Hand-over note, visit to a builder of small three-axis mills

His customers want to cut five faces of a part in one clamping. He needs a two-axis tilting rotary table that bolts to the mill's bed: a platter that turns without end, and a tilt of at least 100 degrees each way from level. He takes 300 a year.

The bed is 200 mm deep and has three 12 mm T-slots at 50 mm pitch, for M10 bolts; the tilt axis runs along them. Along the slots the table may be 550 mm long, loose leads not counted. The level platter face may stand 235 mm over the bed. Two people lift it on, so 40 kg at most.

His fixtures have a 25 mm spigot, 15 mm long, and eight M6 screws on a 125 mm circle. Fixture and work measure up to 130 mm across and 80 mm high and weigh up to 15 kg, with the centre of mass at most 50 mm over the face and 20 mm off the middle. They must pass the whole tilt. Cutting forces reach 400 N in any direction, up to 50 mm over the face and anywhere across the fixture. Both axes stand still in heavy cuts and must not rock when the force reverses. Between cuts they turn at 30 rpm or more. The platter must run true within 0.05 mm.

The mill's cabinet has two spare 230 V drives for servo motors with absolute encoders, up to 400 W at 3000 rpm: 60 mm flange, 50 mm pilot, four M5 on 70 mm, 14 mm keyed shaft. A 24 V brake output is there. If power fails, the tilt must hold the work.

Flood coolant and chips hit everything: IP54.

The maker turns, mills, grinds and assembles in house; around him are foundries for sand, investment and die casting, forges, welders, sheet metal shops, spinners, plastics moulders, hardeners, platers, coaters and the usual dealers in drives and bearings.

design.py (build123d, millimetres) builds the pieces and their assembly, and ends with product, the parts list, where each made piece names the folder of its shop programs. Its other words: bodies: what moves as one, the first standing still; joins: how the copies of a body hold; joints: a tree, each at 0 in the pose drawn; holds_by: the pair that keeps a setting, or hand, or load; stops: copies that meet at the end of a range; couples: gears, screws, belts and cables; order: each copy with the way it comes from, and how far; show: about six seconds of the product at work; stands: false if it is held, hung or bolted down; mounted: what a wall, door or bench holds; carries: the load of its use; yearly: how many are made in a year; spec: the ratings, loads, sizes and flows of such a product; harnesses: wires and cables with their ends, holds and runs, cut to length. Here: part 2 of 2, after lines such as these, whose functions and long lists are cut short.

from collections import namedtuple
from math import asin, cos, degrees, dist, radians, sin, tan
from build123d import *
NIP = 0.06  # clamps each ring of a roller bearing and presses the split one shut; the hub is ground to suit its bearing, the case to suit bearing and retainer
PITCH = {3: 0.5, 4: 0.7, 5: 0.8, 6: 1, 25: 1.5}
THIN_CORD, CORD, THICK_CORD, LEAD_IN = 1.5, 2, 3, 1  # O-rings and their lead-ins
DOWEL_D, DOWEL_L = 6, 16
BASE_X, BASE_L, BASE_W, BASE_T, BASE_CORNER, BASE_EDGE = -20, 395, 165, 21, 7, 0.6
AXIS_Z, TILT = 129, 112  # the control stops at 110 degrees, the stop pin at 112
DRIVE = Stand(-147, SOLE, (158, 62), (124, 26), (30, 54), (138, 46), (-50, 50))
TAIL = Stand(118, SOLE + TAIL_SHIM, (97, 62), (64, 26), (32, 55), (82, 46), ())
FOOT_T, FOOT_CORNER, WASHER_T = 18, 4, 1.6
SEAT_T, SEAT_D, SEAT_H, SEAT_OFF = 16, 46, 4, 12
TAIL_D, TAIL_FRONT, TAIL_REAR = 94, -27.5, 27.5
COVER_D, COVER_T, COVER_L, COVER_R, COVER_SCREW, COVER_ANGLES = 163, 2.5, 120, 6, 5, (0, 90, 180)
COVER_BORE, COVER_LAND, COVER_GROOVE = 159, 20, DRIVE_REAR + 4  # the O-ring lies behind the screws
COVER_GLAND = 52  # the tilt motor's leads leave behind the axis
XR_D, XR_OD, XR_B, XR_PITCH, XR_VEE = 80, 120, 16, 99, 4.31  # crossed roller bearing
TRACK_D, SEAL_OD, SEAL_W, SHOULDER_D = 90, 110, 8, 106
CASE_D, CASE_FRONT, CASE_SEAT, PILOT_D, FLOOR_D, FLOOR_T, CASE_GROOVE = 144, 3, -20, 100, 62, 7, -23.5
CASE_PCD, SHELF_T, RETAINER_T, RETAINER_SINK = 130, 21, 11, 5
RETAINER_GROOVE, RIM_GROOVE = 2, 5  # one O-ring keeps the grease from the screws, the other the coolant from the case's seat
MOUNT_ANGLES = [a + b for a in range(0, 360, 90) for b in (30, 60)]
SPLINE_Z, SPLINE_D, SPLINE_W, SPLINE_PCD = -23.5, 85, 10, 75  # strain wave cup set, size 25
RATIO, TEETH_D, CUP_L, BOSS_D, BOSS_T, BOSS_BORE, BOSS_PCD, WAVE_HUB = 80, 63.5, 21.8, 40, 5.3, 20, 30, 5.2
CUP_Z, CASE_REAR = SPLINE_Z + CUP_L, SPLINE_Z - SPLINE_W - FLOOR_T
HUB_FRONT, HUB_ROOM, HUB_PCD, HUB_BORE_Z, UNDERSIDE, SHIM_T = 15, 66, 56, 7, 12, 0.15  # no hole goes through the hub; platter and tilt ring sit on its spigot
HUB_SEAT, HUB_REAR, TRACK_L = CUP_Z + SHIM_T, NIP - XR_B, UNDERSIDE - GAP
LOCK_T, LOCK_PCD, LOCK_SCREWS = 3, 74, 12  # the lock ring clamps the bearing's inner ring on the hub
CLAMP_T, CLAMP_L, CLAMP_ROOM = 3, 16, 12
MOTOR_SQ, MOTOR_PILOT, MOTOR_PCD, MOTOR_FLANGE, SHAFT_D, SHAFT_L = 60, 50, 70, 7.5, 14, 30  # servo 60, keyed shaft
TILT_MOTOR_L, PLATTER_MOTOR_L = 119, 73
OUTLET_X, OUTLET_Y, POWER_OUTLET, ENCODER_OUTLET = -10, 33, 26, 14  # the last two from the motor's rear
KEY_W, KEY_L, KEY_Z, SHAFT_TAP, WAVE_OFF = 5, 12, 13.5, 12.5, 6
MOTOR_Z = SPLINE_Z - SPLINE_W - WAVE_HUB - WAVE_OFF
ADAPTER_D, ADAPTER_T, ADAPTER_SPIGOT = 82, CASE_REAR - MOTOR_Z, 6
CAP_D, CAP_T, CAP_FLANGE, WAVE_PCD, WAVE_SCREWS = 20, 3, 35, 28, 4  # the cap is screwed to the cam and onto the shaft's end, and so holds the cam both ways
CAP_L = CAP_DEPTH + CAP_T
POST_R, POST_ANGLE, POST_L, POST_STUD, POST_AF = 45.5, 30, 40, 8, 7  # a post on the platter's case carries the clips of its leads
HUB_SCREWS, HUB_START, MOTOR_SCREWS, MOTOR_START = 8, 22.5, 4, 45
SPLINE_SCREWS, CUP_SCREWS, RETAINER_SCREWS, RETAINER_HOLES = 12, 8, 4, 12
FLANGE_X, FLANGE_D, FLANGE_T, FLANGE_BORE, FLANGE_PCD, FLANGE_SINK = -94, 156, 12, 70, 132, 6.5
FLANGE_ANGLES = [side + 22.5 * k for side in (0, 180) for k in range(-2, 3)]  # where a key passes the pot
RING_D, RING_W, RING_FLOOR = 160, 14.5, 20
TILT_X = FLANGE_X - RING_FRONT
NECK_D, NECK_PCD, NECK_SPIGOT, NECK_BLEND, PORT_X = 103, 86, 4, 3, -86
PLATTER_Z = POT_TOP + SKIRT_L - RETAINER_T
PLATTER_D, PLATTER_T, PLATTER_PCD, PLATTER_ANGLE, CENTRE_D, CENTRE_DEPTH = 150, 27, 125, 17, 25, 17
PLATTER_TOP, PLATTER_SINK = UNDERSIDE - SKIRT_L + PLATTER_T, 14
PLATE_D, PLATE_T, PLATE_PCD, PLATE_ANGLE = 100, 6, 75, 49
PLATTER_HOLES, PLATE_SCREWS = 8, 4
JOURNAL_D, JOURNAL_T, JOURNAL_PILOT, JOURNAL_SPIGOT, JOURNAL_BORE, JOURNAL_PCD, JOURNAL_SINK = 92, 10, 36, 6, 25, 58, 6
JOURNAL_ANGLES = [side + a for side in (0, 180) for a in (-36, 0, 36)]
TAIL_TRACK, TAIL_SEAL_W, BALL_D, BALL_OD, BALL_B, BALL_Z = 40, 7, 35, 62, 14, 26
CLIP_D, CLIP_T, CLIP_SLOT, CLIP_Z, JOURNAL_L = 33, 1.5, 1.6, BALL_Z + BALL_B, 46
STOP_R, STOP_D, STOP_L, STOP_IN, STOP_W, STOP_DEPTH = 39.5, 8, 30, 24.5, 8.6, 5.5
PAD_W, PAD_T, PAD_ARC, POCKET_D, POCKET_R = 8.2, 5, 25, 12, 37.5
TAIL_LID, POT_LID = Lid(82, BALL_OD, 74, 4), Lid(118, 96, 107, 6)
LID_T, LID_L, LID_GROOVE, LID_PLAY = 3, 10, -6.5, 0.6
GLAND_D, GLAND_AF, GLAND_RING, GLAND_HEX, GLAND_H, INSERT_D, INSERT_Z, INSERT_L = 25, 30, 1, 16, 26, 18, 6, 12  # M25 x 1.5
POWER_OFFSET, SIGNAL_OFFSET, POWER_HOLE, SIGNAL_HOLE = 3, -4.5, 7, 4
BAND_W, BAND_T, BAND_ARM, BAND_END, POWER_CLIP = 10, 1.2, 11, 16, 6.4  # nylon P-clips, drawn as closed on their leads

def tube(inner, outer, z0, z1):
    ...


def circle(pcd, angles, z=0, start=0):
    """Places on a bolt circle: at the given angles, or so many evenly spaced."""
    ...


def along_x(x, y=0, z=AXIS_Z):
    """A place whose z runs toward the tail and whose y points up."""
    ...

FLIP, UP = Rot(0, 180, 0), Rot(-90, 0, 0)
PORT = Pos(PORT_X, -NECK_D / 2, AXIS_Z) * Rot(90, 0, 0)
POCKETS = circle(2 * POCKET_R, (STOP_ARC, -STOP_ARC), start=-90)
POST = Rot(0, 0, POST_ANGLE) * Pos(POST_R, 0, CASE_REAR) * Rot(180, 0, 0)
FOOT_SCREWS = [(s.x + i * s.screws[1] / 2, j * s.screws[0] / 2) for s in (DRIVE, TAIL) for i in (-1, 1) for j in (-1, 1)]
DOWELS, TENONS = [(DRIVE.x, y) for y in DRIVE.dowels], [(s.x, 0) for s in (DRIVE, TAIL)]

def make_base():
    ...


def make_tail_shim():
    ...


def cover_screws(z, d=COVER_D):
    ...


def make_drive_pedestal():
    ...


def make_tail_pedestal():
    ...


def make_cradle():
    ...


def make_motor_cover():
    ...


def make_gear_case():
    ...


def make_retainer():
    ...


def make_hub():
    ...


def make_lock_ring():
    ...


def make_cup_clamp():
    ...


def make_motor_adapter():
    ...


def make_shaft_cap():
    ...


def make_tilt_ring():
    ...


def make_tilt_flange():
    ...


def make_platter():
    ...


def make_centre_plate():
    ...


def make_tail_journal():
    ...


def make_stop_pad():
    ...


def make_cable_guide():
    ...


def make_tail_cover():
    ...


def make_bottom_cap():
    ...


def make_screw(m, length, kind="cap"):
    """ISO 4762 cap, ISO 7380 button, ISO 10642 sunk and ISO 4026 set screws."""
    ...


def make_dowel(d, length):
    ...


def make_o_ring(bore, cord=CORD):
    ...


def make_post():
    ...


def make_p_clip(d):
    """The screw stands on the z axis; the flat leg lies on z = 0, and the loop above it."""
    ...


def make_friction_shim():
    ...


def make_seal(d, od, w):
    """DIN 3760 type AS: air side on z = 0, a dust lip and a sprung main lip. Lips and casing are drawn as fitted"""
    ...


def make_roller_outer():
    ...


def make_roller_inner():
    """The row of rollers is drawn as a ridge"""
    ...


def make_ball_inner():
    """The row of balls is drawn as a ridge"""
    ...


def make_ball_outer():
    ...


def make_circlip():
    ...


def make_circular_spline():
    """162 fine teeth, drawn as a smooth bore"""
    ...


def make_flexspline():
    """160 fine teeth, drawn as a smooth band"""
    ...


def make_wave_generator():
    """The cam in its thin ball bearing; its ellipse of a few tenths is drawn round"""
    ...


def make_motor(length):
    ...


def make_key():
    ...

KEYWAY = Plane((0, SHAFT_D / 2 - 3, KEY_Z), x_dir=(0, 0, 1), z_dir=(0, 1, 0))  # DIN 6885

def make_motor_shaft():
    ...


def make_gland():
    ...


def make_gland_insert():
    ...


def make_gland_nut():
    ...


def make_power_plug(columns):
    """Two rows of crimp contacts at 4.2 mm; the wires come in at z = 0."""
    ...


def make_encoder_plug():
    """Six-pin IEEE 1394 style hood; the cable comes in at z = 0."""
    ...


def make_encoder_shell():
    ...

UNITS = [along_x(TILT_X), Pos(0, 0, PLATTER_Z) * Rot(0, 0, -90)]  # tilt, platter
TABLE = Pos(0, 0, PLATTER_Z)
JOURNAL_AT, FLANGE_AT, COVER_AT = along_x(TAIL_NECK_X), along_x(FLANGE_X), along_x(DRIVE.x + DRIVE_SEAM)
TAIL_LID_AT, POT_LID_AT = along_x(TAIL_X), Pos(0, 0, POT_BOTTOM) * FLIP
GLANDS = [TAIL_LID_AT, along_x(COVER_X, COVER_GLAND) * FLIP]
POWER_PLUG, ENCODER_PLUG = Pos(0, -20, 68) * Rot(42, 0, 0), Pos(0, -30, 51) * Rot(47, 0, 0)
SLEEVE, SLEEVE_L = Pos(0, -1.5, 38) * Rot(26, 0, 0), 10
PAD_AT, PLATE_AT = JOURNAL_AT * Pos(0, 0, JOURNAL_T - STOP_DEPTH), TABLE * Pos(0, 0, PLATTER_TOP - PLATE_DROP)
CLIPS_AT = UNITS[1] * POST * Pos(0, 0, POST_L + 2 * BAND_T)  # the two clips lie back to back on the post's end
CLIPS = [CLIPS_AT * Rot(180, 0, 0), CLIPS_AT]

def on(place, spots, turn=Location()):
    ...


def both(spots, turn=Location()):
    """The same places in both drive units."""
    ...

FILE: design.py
def level(z):
    return both([(0, 0, z)])


def copies(piece, places):
    return [place * piece for place in places]


if __name__ == "__main__":
    assembly = Compound(children=[
        Location() * make_base(),  # Base plate-1
        along_x(DRIVE.x) * make_drive_pedestal(),  # Drive pedestal-1
        along_x(TAIL.x) * make_tail_pedestal(),  # Tail pedestal-1
        Pos(TAIL.x, 0, BASE_T) * make_tail_shim(),  # Tail shim-1
        COVER_AT * make_motor_cover(),  # Motor cover-1
        Location() * make_cradle(),  # Cradle-1
        UNITS[0] * make_tilt_ring(),  # Tilt ring-1
        FLANGE_AT * make_tilt_flange(),  # Tilt flange-1
        TABLE * make_platter(),  # Platter-1
        PLATE_AT * make_centre_plate(),  # Centre plate-1
        JOURNAL_AT * make_tail_journal(),  # Tail journal-1
        *copies(make_stop_pad(), [PAD_AT, PAD_AT * Pos(0, 0, PAD_T) * FLIP]),  # Stop pad
        JOURNAL_AT * Pos(0, 0, -JOURNAL_SPIGOT) * make_cable_guide(),  # Cable guide-1
        TAIL_LID_AT * make_tail_cover(),  # Tail cover-1
        POT_LID_AT * make_bottom_cap(),  # Bottom cap-1
        *copies(make_gear_case(), UNITS),  # Gear case
        *copies(make_retainer(), UNITS),  # Bearing retainer
        *copies(make_hub(), UNITS),  # Output hub
        *copies(make_lock_ring(), level(HUB_REAR)),  # Lock ring
        *copies(make_cup_clamp(), level(CUP_Z - BOSS_T - CLAMP_T)),  # Cup clamp
        *copies(make_motor_adapter(), level(CASE_REAR)),  # Motor adapter
        *copies(make_shaft_cap(), level(SPLINE_Z)),  # Shaft cap
        *copies(make_roller_outer(), level(NIP / 2 - XR_B)),  # Roller bearing outer ring
        *copies(make_roller_inner(), level(NIP / 2 - XR_B)),  # Roller bearing inner ring
        *copies(make_seal(TRACK_D, SEAL_OD, SEAL_W), both([(0, 0, RETAINER_T - 0.5)], FLIP)),  # Output seal
        *copies(make_circular_spline(), level(SPLINE_Z)),  # Circular spline
        *copies(make_flexspline(), level(SPLINE_Z)),  # Flexspline
        *copies(make_friction_shim(), level(CUP_Z)),  # Friction shim
        *copies(make_wave_generator(), level(SPLINE_Z)),  # Wave generator
        level(MOTOR_Z)[0] * make_motor(TILT_MOTOR_L),  # Tilt motor-1
        level(MOTOR_Z)[0] * make_motor_shaft(),  # Tilt motor shaft-1
        level(MOTOR_Z)[1] * make_motor(PLATTER_MOTOR_L),  # Platter motor-1
        level(MOTOR_Z)[1] * make_motor_shaft(),  # Platter motor shaft-1
        *copies(make_key(), both([(0, 0, MOTOR_Z)], KEYWAY.location)),  # Key
        *copies(make_o_ring(PILOT_D), level(CASE_GROOVE)),  # Case O-ring
        *copies(make_o_ring(XR_OD, THIN_CORD), level(RETAINER_GROOVE)),  # Retainer O-ring
        *copies(make_o_ring(CASE_D, THIN_CORD), level(RIM_GROOVE)),  # Rim O-ring
        *copies(make_o_ring(FLOOR_D), [*level(CASE_REAR + ADAPTER_SPIGOT / 2), TAIL_LID_AT * Pos(0, 0, LID_GROOVE)]),  # Spigot O-ring
        POT_LID_AT * Pos(0, 0, LID_GROOVE) * make_o_ring(POT_LID.spigot),  # Cap O-ring-1
        JOURNAL_AT * Pos(0, 0, -JOURNAL_SPIGOT / 2) * make_o_ring(JOURNAL_PILOT),  # Journal O-ring-1
        along_x(DRIVE.x + COVER_GROOVE) * make_o_ring(COVER_BORE, THICK_CORD),  # Cover O-ring-1
        along_x(TAIL.x + TAIL_FRONT + 1 + TAIL_SEAL_W) * FLIP * make_seal(TAIL_TRACK, BALL_OD, TAIL_SEAL_W),  # Tail seal-1
        JOURNAL_AT * Pos(0, 0, BALL_Z) * make_ball_inner(),  # Tail bearing inner ring-1
        JOURNAL_AT * Pos(0, 0, BALL_Z) * make_ball_outer(),  # Tail bearing outer ring-1
        JOURNAL_AT * Pos(0, 0, CLIP_Z) * make_circlip(),  # Circlip-1
        along_x(TAIL.x + TAIL_FRONT + STOP_IN, 0, AXIS_Z - STOP_R) * FLIP * make_dowel(STOP_D, STOP_L),  # Stop pin-1
        *copies(make_dowel(DOWEL_D, DOWEL_L), on(Pos(0, 0, BASE_T - DOWEL_L / 2), DOWELS) + both([(HUB_PCD / 2, 0, HUB_FRONT - DOWEL_L / 2)])),  # Dowel
        *copies(tube(6.1, 9.9, 0, WASHER_T), on(Pos(0, 0, BASE_T + SEAT_T), FOOT_SCREWS)),  # Foot washer
        *copies(make_screw(6, 30), on(Pos(0, 0, BASE_T + SEAT_T + WASHER_T), FOOT_SCREWS)),  # Foot screw
        *copies(make_screw(4, 10, "button"), [COVER_AT * p for p in cover_screws(-COVER_SCREW)]),  # Cover screw
        *copies(make_screw(3, 10, "button"), on(TAIL_LID_AT, circle(TAIL_LID.pcd, TAIL_LID.screws))),  # Tail cover screw
        *copies(make_screw(3, 8, "sunk"), on(POT_LID_AT, circle(POT_LID.pcd, POT_LID.screws))),  # Cap screw
        *copies(make_screw(3, 10, "sunk"), on(PLATE_AT, circle(PLATE_PCD, PLATE_SCREWS, 0, PLATE_ANGLE))),  # Plate screw
        *copies(make_screw(3, 10, "sunk"), both(circle(LOCK_PCD, LOCK_SCREWS, HUB_REAR - LOCK_T), FLIP)),  # Lock screw
        *copies(make_screw(3, 8, "sunk"), on(PAD_AT * Pos(0, 0, PAD_T), POCKETS)),  # Pad screw
        *copies(make_screw(6, 16), on(TABLE, circle(HUB_PCD, HUB_SCREWS, PLATTER_TOP - PLATTER_SINK, HUB_START))),  # Platter screw
        *copies(make_screw(6, 14), on(UNITS[0], circle(HUB_PCD, HUB_SCREWS, RING_FLOOR, HUB_START))),  # Ring screw
        *copies(make_screw(6, 20), on(FLANGE_AT, circle(NECK_PCD, HUB_SCREWS, FLANGE_SINK - FLANGE_T, HUB_START), FLIP)),  # Neck screw
        *copies(make_screw(5, 12), on(FLANGE_AT, circle(FLANGE_PCD, FLANGE_ANGLES, -FLANGE_SINK))),  # Flange screw
        *copies(make_screw(5, 14), on(JOURNAL_AT, circle(JOURNAL_PCD, JOURNAL_ANGLES, JOURNAL_T - JOURNAL_SINK))),  # Journal screw
        *copies(make_screw(5, 40), both(circle(CASE_PCD, MOUNT_ANGLES, RETAINER_T - RETAINER_SINK))),  # Case screw
        *copies(make_screw(5, 12), both(circle(CASE_PCD, RETAINER_SCREWS, RETAINER_T - RETAINER_SINK))),  # Retainer screw
        *copies(make_screw(4, 16), both(circle(SPLINE_PCD, SPLINE_SCREWS, SPLINE_Z))),  # Spline screw
        *copies(make_screw(4, 16), both(circle(BOSS_PCD, CUP_SCREWS, CUP_Z - BOSS_T - CLAMP_T), FLIP)),  # Cup screw
        *copies(make_screw(5, 18), both(circle(MOTOR_PCD, MOTOR_SCREWS, MOTOR_Z - MOTOR_FLANGE, MOTOR_START), FLIP)),  # Motor screw
        *copies(make_screw(5, 12), level(SPLINE_Z + CAP_L)),  # Shaft screw
        *copies(make_screw(3, 8), both(circle(WAVE_PCD, WAVE_SCREWS, SPLINE_Z + CAP_T))),  # Cam screw
        UNITS[1] * POST * make_post(),  # Clip post-1
        CLIPS[0] * make_p_clip(POWER_CLIP),  # Power clip-1
        CLIPS[1] * make_p_clip(SIGNAL_HOLE),  # Encoder clip-1
        CLIPS_AT * Pos(0, 0, 2 * BAND_T) * make_screw(4, 12),  # Clip screw-1
        PORT * Pos(0, 0, -0.5) * make_screw(4, 6, "set"),  # Port screw-1
        *copies(make_gland(), GLANDS),  # Cable gland
        *copies(make_gland_insert(), GLANDS),  # Gland insert
        *copies(tube(GLAND_D + 0.2, GLAND_AF, 0, GLAND_RING), GLANDS),  # Gland ring
        GLANDS[1] * Pos(0, 0, -COVER_T) * make_gland_nut(),  # Gland nut-1
        GLANDS[0] * POWER_PLUG * make_power_plug(2),  # Platter power plug-1
        GLANDS[1] * POWER_PLUG * make_power_plug(3),  # Tilt power plug-1
        *copies(make_encoder_plug(), [g * ENCODER_PLUG for g in GLANDS]),  # Encoder plug
        *copies(make_encoder_shell(), [g * ENCODER_PLUG for g in GLANDS]),  # Encoder plug shell
    ])


def made(folder, material, finish):
    return {"folder": folder, "material": material, "finish": finish}


def bought(name, material, finish, grams, threads=()):
    return {"bought": name, "material": material, "finish": finish, "grams": grams, **({"threads": list(threads)} if threads else {})}


def thread(m, z0, z1, male=False, x=0, y=0):
    return {"male": male, "d": m, "pitch": PITCH[m], "from": [x, y, z0], "to": [x, y, z1]}


ORANGE, CAST, ALLOY, WROUGHT = "#f04a06 paint", "aluminium A356", "alloy steel 42CrMo4", "aluminium 6061-T6"  # the foundry delivers the castings in temper T6
GEAR = "strain wave reducer, cup component set 25, 80 to 1, 63 N m, 137 N m repeated peak, solid cam with keyed bore 14 and 4 x M3 on 28"
ROLLER = "crossed roller bearing 80 x 120 x 16, split outer ring, 42.1 kN"
TILT_SERVO = "short AC servo motor 60 flange, 230 V 400 W, 3000 rpm, 24 V brake, absolute encoder, oil seal, flying leads"
PLATTER_SERVO = "short AC servo motor 60 flange, 230 V 200 W, 3000 rpm, absolute encoder, oil seal, flying leads of torsion cable"
GLAND, ENCODER = "nylon cable gland M25 x 1.5 with two-hole insert, IP68", "servo encoder plug, 6 pins, IEEE 1394 style"
# The black screws are tightened as class 8.8, to 1.2, 2.8, 5.5 and 9 N m for M3 to M6; those in the castings engage 2 d or more.
# All go in with threadlocker, which also seals the through threads of case and port;
# motor and adapter go on with flange sealant. Neither compound is listed
BLACK_SCREWS = {"Foot": "M6x30", "Platter": "M6x16", "Ring": "M6x14", "Neck": "M6x20", "Flange": "M5x12", "Journal": "M5x14", "Case": "M5x40",
                "Retainer": "M5x12", "Spline": "M4x16", "Cup": "M4x16", "Motor": "M5x18", "Shaft": "M5x12", "Cam": "M3x8", "Clip": "M4x12"}
BRIGHT_SCREWS = {"Cover": "ISO7380 M4x10", "Tail cover": "ISO7380 M3x10", "Cap": "ISO10642 M3x8", "Plate": "ISO10642 M3x10", "Pad": "ISO10642 M3x8"}
O_RINGS = {"Case": "95x2", "Retainer": "115x1.5", "Rim": "139x1.5", "Spigot": "58x2", "Cap": "91x2", "Journal": "32x2", "Cover": "151x3"}  # 2 to 3 % of stretch
PIECES = {
    "Base plate": made("base", "steel C45", "blackened steel"),
    "Drive pedestal": made("drive_pedestal", CAST, ORANGE),
    "Tail pedestal": made("tail_pedestal", CAST, ORANGE),
    "Tail shim": made("tail_shim", "steel DC01", "blackened steel"),
    "Cradle": made("cradle", CAST, ORANGE),
    "Motor cover": made("motor_cover", "aluminium 3003-H14", ORANGE),
    "Tilt ring": made("tilt_ring", ALLOY, "bright steel"),
    "Tilt flange": made("tilt_flange", WROUGHT, ORANGE),
    "Platter": made("platter", ALLOY, "bright steel"),
    "Centre plate": made("centre_plate", ALLOY, "bright steel"),
    "Tail journal": made("tail_journal", ALLOY, "bright steel"),
    "Stop pad": made("stop_pad", "acetal (POM)", "white plastic"),
    "Cable guide": made("cable_guide", "acetal (POM)", "white plastic"),
    "Tail cover": made("tail_cover", WROUGHT, ORANGE),
    "Bottom cap": made("bottom_cap", WROUGHT, ORANGE),
    "Gear case": made("gear_case", "steel C45", "blackened steel"),
    "Bearing retainer": made("retainer", "steel C45", "blackened steel"),
    "Output hub": made("hub", ALLOY, "steel"),
    "Lock ring": made("lock_ring", "steel C45", "blackened steel"),
    "Cup clamp": made("cup_clamp", "steel C45", "blackened steel"),
    "Motor adapter": made("motor_adapter", WROUGHT, "aluminium"),
    "Shaft cap": made("shaft_cap", "steel C45", "steel"),
    "Roller bearing outer ring": bought(ROLLER, "bearing steel", "ground steel", 402),
    "Roller bearing inner ring": bought(ROLLER, "bearing steel", "ground steel", 298),
    "Circular spline": bought(GEAR, "cast iron", "grey steel", 210),
    "Flexspline": bought(GEAR, "alloy steel", "bright steel", 84),
    "Friction shim": bought("diamond-coated friction shim 20.2 x 40 x 0.15, for cup set 25", "spring steel", "grey steel", 1),
    "Wave generator": bought(GEAR, "bearing steel", "bright steel", 126, [thread(3, 0, -7, x=round(x), y=round(y)) for x, y, _ in circle(WAVE_PCD, WAVE_SCREWS)]),
    "Tilt motor": bought(TILT_SERVO, "aluminium and steel", "black paint", 1350),
    "Tilt motor shaft": bought(TILT_SERVO, "steel C45", "steel", 150, [thread(5, SHAFT_L, SHAFT_L - SHAFT_TAP)]),
    "Platter motor": bought(PLATTER_SERVO, "aluminium and steel", "black paint", 700),
    "Platter motor shaft": bought(PLATTER_SERVO, "steel C45", "steel", 120, [thread(5, SHAFT_L, SHAFT_L - SHAFT_TAP)]),
    "Key": bought("parallel key DIN6885 A 5 x 5 x 12, steel C45", "steel C45", "bright steel", 2),
    "Output seal": bought("rotary shaft seal 90 x 110 x 8, type AS, nbr", "rubber", "black rubber", 40),
    "Tail seal": bought("rotary shaft seal 40 x 62 x 7, type AS, nbr, stainless spring", "rubber", "black rubber", 27),  # its sprung lip faces the coolant
    **{f"{name} O-ring": {"bought": f"ORING {size}", "material": "rubber NBR"} for name, size in O_RINGS.items()},
    "Tail bearing inner ring": {"bought": "BEARING 6007"},  # a 6007-2RS, greased for life
    "Tail bearing outer ring": {"bought": "BEARING 6007"},
    "Circlip": bought("shaft circlip DIN 471 35 x 1.5, groove 33 x 1.6", "spring steel", "blackened spring steel", 4),
    "Dowel": bought("hardened dowel pin 6 m6 x 16, steel, ISO 8734", "hardened steel, 60 HRC", "ground steel", 3.5),
    "Stop pin": bought("hardened dowel pin 8 m6 x 30, steel, ISO 8734", "hardened steel, 60 HRC", "ground steel", 11.7),
    **{f"{name} screw": {"bought": f"ISO4762 {size}", "finish": "blackened steel"} for name, size in BLACK_SCREWS.items()},
    **{f"{name} screw": {"bought": size, "finish": "stainless steel"} for name, size in BRIGHT_SCREWS.items()},
    "Foot washer": bought("spring lock washer DIN 7980 M6", "spring steel", "blackened steel", 0.6),  # split, but drawn flat and closed
    "Lock screw": {"bought": "ISO10642 M3x10", "finish": "blackened steel"},
    "Clip post": bought("male-female hexagon standoff M4 x 40 + 8, 7 across flats, brass", "brass", "brass", 14.4,
                        [thread(4, -1, -POST_STUD, male=True), thread(4, POST_L, POST_L - POST_STUD - 2)]),
    **{f"{name} clip": {**bought(f"nylon P-clip {d} mm, 10 wide, M4, black", "PA6", "black plastic", 0.6), "flexible": True} for name, d in (("Power", 6), ("Encoder", 4))},
    "Port screw": {"bought": "ISO4026 M4x6", "finish": "blackened steel"},
    "Cable gland": bought(GLAND, "PA6", "black plastic", 16, [thread(GLAND_D, GLAND_RING, -9, male=True)]),
    "Gland insert": bought(GLAND, "rubber", "black rubber", 3),
    "Gland ring": bought(GLAND, "rubber", "black rubber", 0.3),  # drawn as squeezed
    "Gland nut": bought("nylon locknut M25 x 1.5", "PA6", "black plastic", 3, [thread(GLAND_D, 0, -6)]),
    "Platter power plug": bought("servo power plug, 4 pins at 4.2 mm, 600 V 9 A", "PA6", "#f2eee6 plastic", 4),
    "Tilt power plug": bought("servo power and brake plug, 6 pins at 4.2 mm, 600 V 9 A", "PA6", "#f2eee6 plastic", 5),
    "Encoder plug": bought(ENCODER, "PBT", "#9a9c9c plastic", 8),
    "Encoder plug shell": bought(ENCODER, "steel", "nickel", 2),
}
X, Z, BACK, DOWN = [1, 0, 0], [0, 0, 1], [-1, 0, 0], [0, 0, -1]
MOTORS = {1: "Tilt motor", 2: "Platter motor"}


def names(piece, count, unit=1):
    return [f"{piece}-{(unit - 1) * count + k + 1}" for k in range(count)]


def each(unit, *pieces):
    return [f"{piece}-{unit}" for piece in pieces]


def rotor(k):
    return [f"{MOTORS[k]} shaft-1", *each(k, "Key", "Wave generator", "Shaft cap", "Shaft screw"), *names("Cam screw", WAVE_SCREWS, k)]


def output(k):
    return [*each(k, "Output hub", "Roller bearing inner ring", "Lock ring", "Friction shim", "Flexspline", "Cup clamp"), f"Dowel-{2 + k}",
            *names("Lock screw", LOCK_SCREWS, k), *names("Cup screw", CUP_SCREWS, k)]


def put(what, way=None, travel=60):
    return {"put": [what] if isinstance(what, str) else what, **({"from": way, "travel": travel} if way else {})}


def sideways(copy, first, side):
    """For what stands under an overhang: it comes in from the side, then goes home."""
    return {"put": [copy], "path": [first, [0, 60 * side, 0]]}


def foot_steps(first):
    return [sideways(f"Foot {piece}-{first + n + 1}", [0, 0, lift], 2 * (n % 2) - 1) for piece, lift in (("washer", 3), ("screw", 30.5)) for n in range(4)]


def group(name, *steps):
    return {"group": name, "steps": list(steps)}


def unit_steps(k, out, rear):
    """A drive unit is built, closed and run in on the bench. Gear and bearing are packed with grease, which is not listed"""
    return [
        group(f"output {k}", put(f"Output hub-{k}"), put(f"Dowel-{2 + k}", out), put(each(k, "Roller bearing inner ring", "Roller bearing outer ring"), rear),
              put(f"Lock ring-{k}", rear), put(names("Lock screw", LOCK_SCREWS, k), rear),
              put(f"Friction shim-{k}", rear), put(f"Flexspline-{k}", rear), put(f"Cup clamp-{k}", rear), put(names("Cup screw", CUP_SCREWS, k), rear)),
        group(f"retainer {k}", put(f"Bearing retainer-{k}"), put(f"Output seal-{k}", out), put(each(k, "Retainer O-ring", "Rim O-ring"), rear)),
        group(f"motor {k}", put([f"{MOTORS[k]}-1", f"{MOTORS[k]} shaft-1"]), put(f"Key-{k}", Z if k == 1 else X), put(f"Motor adapter-{k}", out),
              put(f"Spigot O-ring-{k}", out), put(f"Wave generator-{k}", out), put(f"Shaft cap-{k}", out), put([f"Shaft screw-{k}", *names("Cam screw", WAVE_SCREWS, k)], out)),
        group(f"unit {k}", put(f"Gear case-{k}"), put([f"Case O-ring-{k}", *["Clip post-1"] * (k == 2)], rear), put(f"Circular spline-{k}", out),
              put(names("Spline screw", SPLINE_SCREWS, k), out), put(f"@output {k}", out), put(f"@retainer {k}", out), put(names("Retainer screw", RETAINER_SCREWS, k), out),
              put(f"@motor {k}", rear), put(names("Motor screw", MOTOR_SCREWS, k), rear))]


def from_below(copy, turn=0):
    """For what hangs on the clip post: it comes up between the motor and the rim of the pot's opening, then moves out to the post."""
    swing = {"turn": {"at": spot(CLIPS_AT), "axis": Z, "angle": turn}} if turn else {}
    return {"put": [copy], **swing, "path": [[0, 0, -13], [-14, 2, 0], [0, 0, -50]]}


def spot(place, x=0, y=0, z=0):
    return [round(v, 2) for v in (place * Pos(x, y, z)).position]


def heading(place, x=0, y=0, z=1):
    return [round(v, 3) for v in (place * Pos(x, y, z)).position - place.position]


def in_pot(angle, r, z):
    return [round(v, 1) for v in circle(2 * r, [angle], z)[0]]


def lead(name, k, plug, kind, cable, d, cores, inside, outside):
    """A motor's flying lead, a sheathed cable: from its outlet, through one hole of the gland, to its plug."""
    motor, gland, length, power = level(MOTOR_Z)[k - 1], GLANDS[2 - k], (TILT_MOTOR_L, PLATTER_MOTOR_L)[k - 1], cores is not SIGNALS
    outlet, offset, hang, clip = (POWER_OUTLET, POWER_OFFSET, POWER_PLUG, 0) if power else (ENCODER_OUTLET, SIGNAL_OFFSET, ENCODER_PLUG, 1)
    cores = [(f"{MOTORS[k]} {net}", str(n), colour, amps) for n, (net, colour, amps) in enumerate(cores, 1)]
    harness = {
        "name": name, "after": f"Cable gland-{3 - k}",  # it comes on its motor, and is threaded on as journal, cover and gland go over it
        "ends": {"motor": {"on": f"{MOTORS[k]}-1", "by": "lead", "at": spot(motor, OUTLET_X, OUTLET_Y, outlet - length), "out": heading(motor, 0, 1, 0)},
                 "plug": {"on": plug, "drawn": plug, "by": kind, "at": spot(gland * hang), "out": heading(gland * hang, z=-1), "fitted_in_place": True}},
        "holds": {"gland": {"by": f"Gland insert-{3 - k}", "at": spot(gland, 0, offset, INSERT_Z + INSERT_L / 2), "along": heading(gland)}},
        "runs": [["motor", *inside, "gland"], ["strip" if power else "gland", outside, "plug"]],
        "cables": [{"kind": cable, "d": d, "from": "motor", "to": "strip" if power else "plug", "cores": [[net, n, n, colour, amps] for net, n, colour, amps in cores]}]}
    if "clip" in inside:
        harness["holds"]["clip"] = {"by": ("Power clip-1", "Encoder clip-1")[clip], "at": spot(CLIPS[clip], BAND_ARM, 0, d / 2 + BAND_T), "along": heading(CLIPS_AT, 0, 1, 0)}
    if power:  # a sleeve guards it outside the gland; it and the sheath end under heat shrink, and the cores go on to the plug
        harness["holds"]["sleeve"] = {"at": spot(gland * SLEEVE), "along": heading(gland * SLEEVE)}
        harness["ends"]["strip"] = {"by": "strip", "at": spot(gland * SLEEVE, z=SLEEVE_L), "along": heading(gland * SLEEVE)}
        harness["runs"] += [{"via": ["gland", 26.7, "sleeve"], "cover": "sleeve"}, {"via": ["sleeve", SLEEVE_L, "strip"], "cover": "shrink"}]
        harness["wires"] = [[net, f"strip.{n}", f"plug.{n}", f"0.75 mm2 flex 600 V {colour}", amps] for net, n, colour, amps in cores]
    return harness


def phases(amps):
    return [("U", "red", amps), ("V", "white", amps), ("W", "blue", amps), ("PE", "green-yellow", 0)]


BRAKE = [("brake +24V", "brown", 0.3), ("brake 0V", "black", 0.3)]
SIGNALS = [(net, colour, 0.1) for net, colour in (("+5V", "red"), ("0V", "black"), ("BAT+", "orange"), ("BAT-", "brown"), ("SD+", "blue"), ("SD-", "violet"))]
# The platter's leads are clipped to the cradle, and wind three quarters of a turn round the motor before they leave along the tilt axis,
# so that its twist is spread over 360 mm and more. The tilt motor's lie in a loop that lets the cover be drawn off
POWER_LOOP = [96, "clip", 400, *[in_pot(a, 56, z) for a, z in ((240, 100), (180, 108), (120, 116), (60, 124))], [66, 10, AXIS_Z], [100, 0, AXIS_Z + 3]]
SIGNAL_LOOP = [90, "clip", 360, *[in_pot(a, 56, z) for a, z in ((240, 91), (180, 99), (120, 107), (60, 116))], [66, 8, AXIS_Z - 6], [100, 0, AXIS_Z - 4]]
HARNESSES = [
    lead("Platter power", 2, "Platter power plug-1", "Mini-Fit 2x2", "4x0.75 robot cable", POWER_CLIP, phases(1.4), POWER_LOOP, 27),
    lead("Platter encoder", 2, "Encoder plug-1", "push-pull 6", "3x2x0.14 screened robot cable", SIGNAL_HOLE, SIGNALS, SIGNAL_LOOP, 50),
    lead("Tilt power", 1, "Tilt power plug-1", "Mini-Fit 2x3", "6x0.75 cable", POWER_HOLE, phases(2.8) + BRAKE,
         [255, [-240, -5, 192], [-208, 25, 180], [-200, 50, 150], [-235, COVER_GLAND, AXIS_Z + 3]], 27),
    lead("Tilt encoder", 1, "Encoder plug-2", "push-pull 6", "3x2x0.14 screened cable", SIGNAL_HOLE, SIGNALS,
         [260, [-262, 10, 192], [-230, 42, 175], [-205, 62, 140], [-235, 58, AXIS_Z - 8]], 50)]

product = {
    "name": "Two-axis tilting rotary table", "yearly": 300, "pieces": PIECES,
    "bodies": {
        "frame": ["Base plate-1"],
        "tilt rotor": rotor(1),
        "cradle": [*output(1), *each(1, "Cradle", "Tilt ring", "Tilt flange", "Tail journal", "Cable guide", "Tail bearing inner ring", "Circlip", "Bottom cap",
                                     "Cap O-ring", "Journal O-ring", "Port screw", "Platter motor", "Clip post", "Power clip", "Encoder clip", "Clip screw"),
                   *each(2, "Gear case", "Bearing retainer", "Roller bearing outer ring", "Output seal", "Circular spline", "Motor adapter", "Case O-ring", "Retainer O-ring",
                         "Rim O-ring", "Spigot O-ring"), *names("Stop pad", 2), *names("Pad screw", 2),
                   *names("Ring screw", HUB_SCREWS), *names("Neck screw", HUB_SCREWS), *names("Flange screw", len(FLANGE_ANGLES)), *names("Journal screw", len(JOURNAL_ANGLES)), *names("Cap screw", POT_LID.screws),
                   *names("Case screw", len(MOUNT_ANGLES), 2), *names("Retainer screw", RETAINER_SCREWS, 2), *names("Spline screw", SPLINE_SCREWS, 2), *names("Motor screw", MOTOR_SCREWS, 2)],
        "platter rotor": rotor(2),
        "platter": [*output(2), "Platter-1", "Centre plate-1", *names("Platter screw", HUB_SCREWS), *names("Plate screw", PLATE_SCREWS)]},
    "joins": [*[[*each(k, "Output seal", "Bearing retainer"), "press"] for k in MOTORS], *[[dowel, "Base plate-1", "press"] for dowel in names("Dowel", 2)],
              *[[f"Dowel-{2 + k}", f"Output hub-{k}", "press"] for k in MOTORS],
              *[[*each(1, *pair), "press"] for pair in (("Tail seal", "Tail pedestal"), ("Stop pin", "Tail pedestal"), ("Cable guide", "Tail journal"),
                                                        ("Tail bearing inner ring", "Tail journal"))], ["Circlip-1", "Tail journal-1", "snap"]],
    "joints": [
        {"name": "tilt motor", "type": "hinge", "on": "frame", "moves": "tilt rotor", "at": [TILT_X, 0, AXIS_Z], "axis": X, "range": [-TILT * RATIO, TILT * RATIO],
         "holds_by": ["Tilt motor shaft-1", "Tilt motor-1"]},  # the spring brake inside the motor
        {"name": "tilt", "type": "hinge", "on": "frame", "moves": "cradle", "at": [TILT_X, 0, AXIS_Z], "axis": X, "range": [-TILT, TILT]},
        {"name": "platter motor", "type": "hinge", "on": "cradle", "moves": "platter rotor", "at": [0, 0, PLATTER_Z], "axis": Z},
        {"name": "platter", "type": "hinge", "on": "cradle", "moves": "platter", "at": [0, 0, PLATTER_Z], "axis": Z}],
    # the teeth that mesh are the flexspline's and the fixed circular spline's; the wave generator drives by flexing the cup
    "couples": [{"follows": axis, "drive": f"{axis} motor", "ratio": -1 / RATIO, "between": each(k, "Flexspline", "Wave generator")} for k, axis in ((1, "tilt"), (2, "platter"))],
    "stops": [{"joint": "tilt", "at": end, "between": [pad, "Stop pin-1"]} for end, pad in zip((-TILT, TILT), names("Stop pad", 2))],
    "harnesses": HARNESSES,
    "order": [
        *unit_steps(1, X, BACK), *unit_steps(2, Z, DOWN),
        group("journal", put("Tail journal-1"), put("Journal O-ring-1", BACK), put("Cable guide-1", BACK), put(names("Stop pad", 2), X), put(names("Pad screw", 2), X)),
        group("cradle", put("Cradle-1"), put("Port screw-1", [0, -1, 0]), put("Tilt flange-1", BACK), put(names("Neck screw", HUB_SCREWS), BACK), put("@journal", X),
              put(names("Journal screw", len(JOURNAL_ANGLES)), X), put("@unit 2", Z, 160), put(names("Case screw", len(MOUNT_ANGLES), 2), Z),
              from_below("Power clip-1", -120), from_below("Encoder clip-1", -120), from_below("Clip screw-1"),
              put("Cap O-ring-1", DOWN), put("Bottom cap-1", DOWN), put(names("Cap screw", POT_LID.screws), DOWN)),
        group("tail", put("Tail pedestal-1"), put(["Tail seal-1", "Stop pin-1"], BACK)),
        group("drive", put("Drive pedestal-1"), put("@unit 1", X, 220), put(names("Case screw", len(MOUNT_ANGLES)), X), put("Tilt ring-1", X), put(names("Ring screw", HUB_SCREWS), X)),
        put("Base plate-1"), put(names("Dowel", 2), Z), put("@drive", Z), *foot_steps(0),
        put("@cradle", X, 300), *[sideways(screw, [20, 0, 0], 1 - 2 * (n // 5)) for n, screw in enumerate(names("Flange screw", len(FLANGE_ANGLES)))],
        put("Tail shim-1", X, 100), put("@tail", X, 100), put(each(1, "Tail bearing inner ring", "Tail bearing outer ring"), X),
        put("Circlip-1", X), *foot_steps(4), put("Platter-1", Z), put(names("Platter screw", HUB_SCREWS), Z),
        put("Centre plate-1", Z), put(names("Plate screw", PLATE_SCREWS), Z),
        group("tail cover", put("Tail cover-1"), put("Spigot O-ring-3", BACK)), put("@tail cover", X), put(names("Tail cover screw", TAIL_LID.screws), X),
        put(each(1, "Cable gland", "Gland insert", "Gland ring"), X), put("Cover O-ring-1", BACK, 130),
        group("motor cover", put("Motor cover-1"), put(each(2, "Cable gland", "Gland insert", "Gland ring"), BACK), put("Gland nut-1", X, 130)), put("@motor cover", BACK, 130),
        *[put(screw, heading(COVER_AT * place)) for screw, place in zip(names("Cover screw", len(COVER_ANGLES)), cover_screws(0))],
        put(["Platter power plug-1", *each(1, "Encoder plug", "Encoder plug shell")], X), put(["Tilt power plug-1", *each(2, "Encoder plug", "Encoder plug shell")], BACK)],
    "show": [{"move": {"tilt motor": -90 * RATIO}, "seconds": 1.5}, {"move": {"platter motor": 180 * RATIO}, "seconds": 1.2},
             {"move": {"tilt motor": 60 * RATIO, "platter motor": 360 * RATIO}, "seconds": 2.2}, {"move": {"tilt motor": 0}, "seconds": 1.1}],
    "stands": False, "mounted": ["Base plate-1"],
    "carries": [{"on": ["Platter-1"], "newtons": 200}],
    # The 230 V feed the mill's drives, which short the motors' windings at a stop; the mill's enclosure guards the swinging cradle
    "spec": {"volts": 230, "watts": 600, "ip": 54,
             "mates": [["Platter-1", f"PCD {PLATTER_PCD}"], ["Platter-1", "M6"], ["Motor adapter-1", "servo 60 input"], ["Motor adapter-2", "servo 60 input"]],
             "work": [{"drive": "tilt motor", "by": "motor", "out": "tilt", "travel": 2 * TILT, "newtons": 63000, "rated": 1270},
                      {"drive": "platter motor", "by": "motor", "out": "platter", "newtons": 36000, "rated": 640}],
             "loads": [{"on": "Platter-1", "newtons": 500, "way": [0, 1, 0], "at": [0, -PLATTER_D / 2, PLATTER_Z + PLATTER_TOP]},
                       {"joint": "tilt", "newton_metres": 100}, {"joint": "platter", "newton_metres": 36}]}}
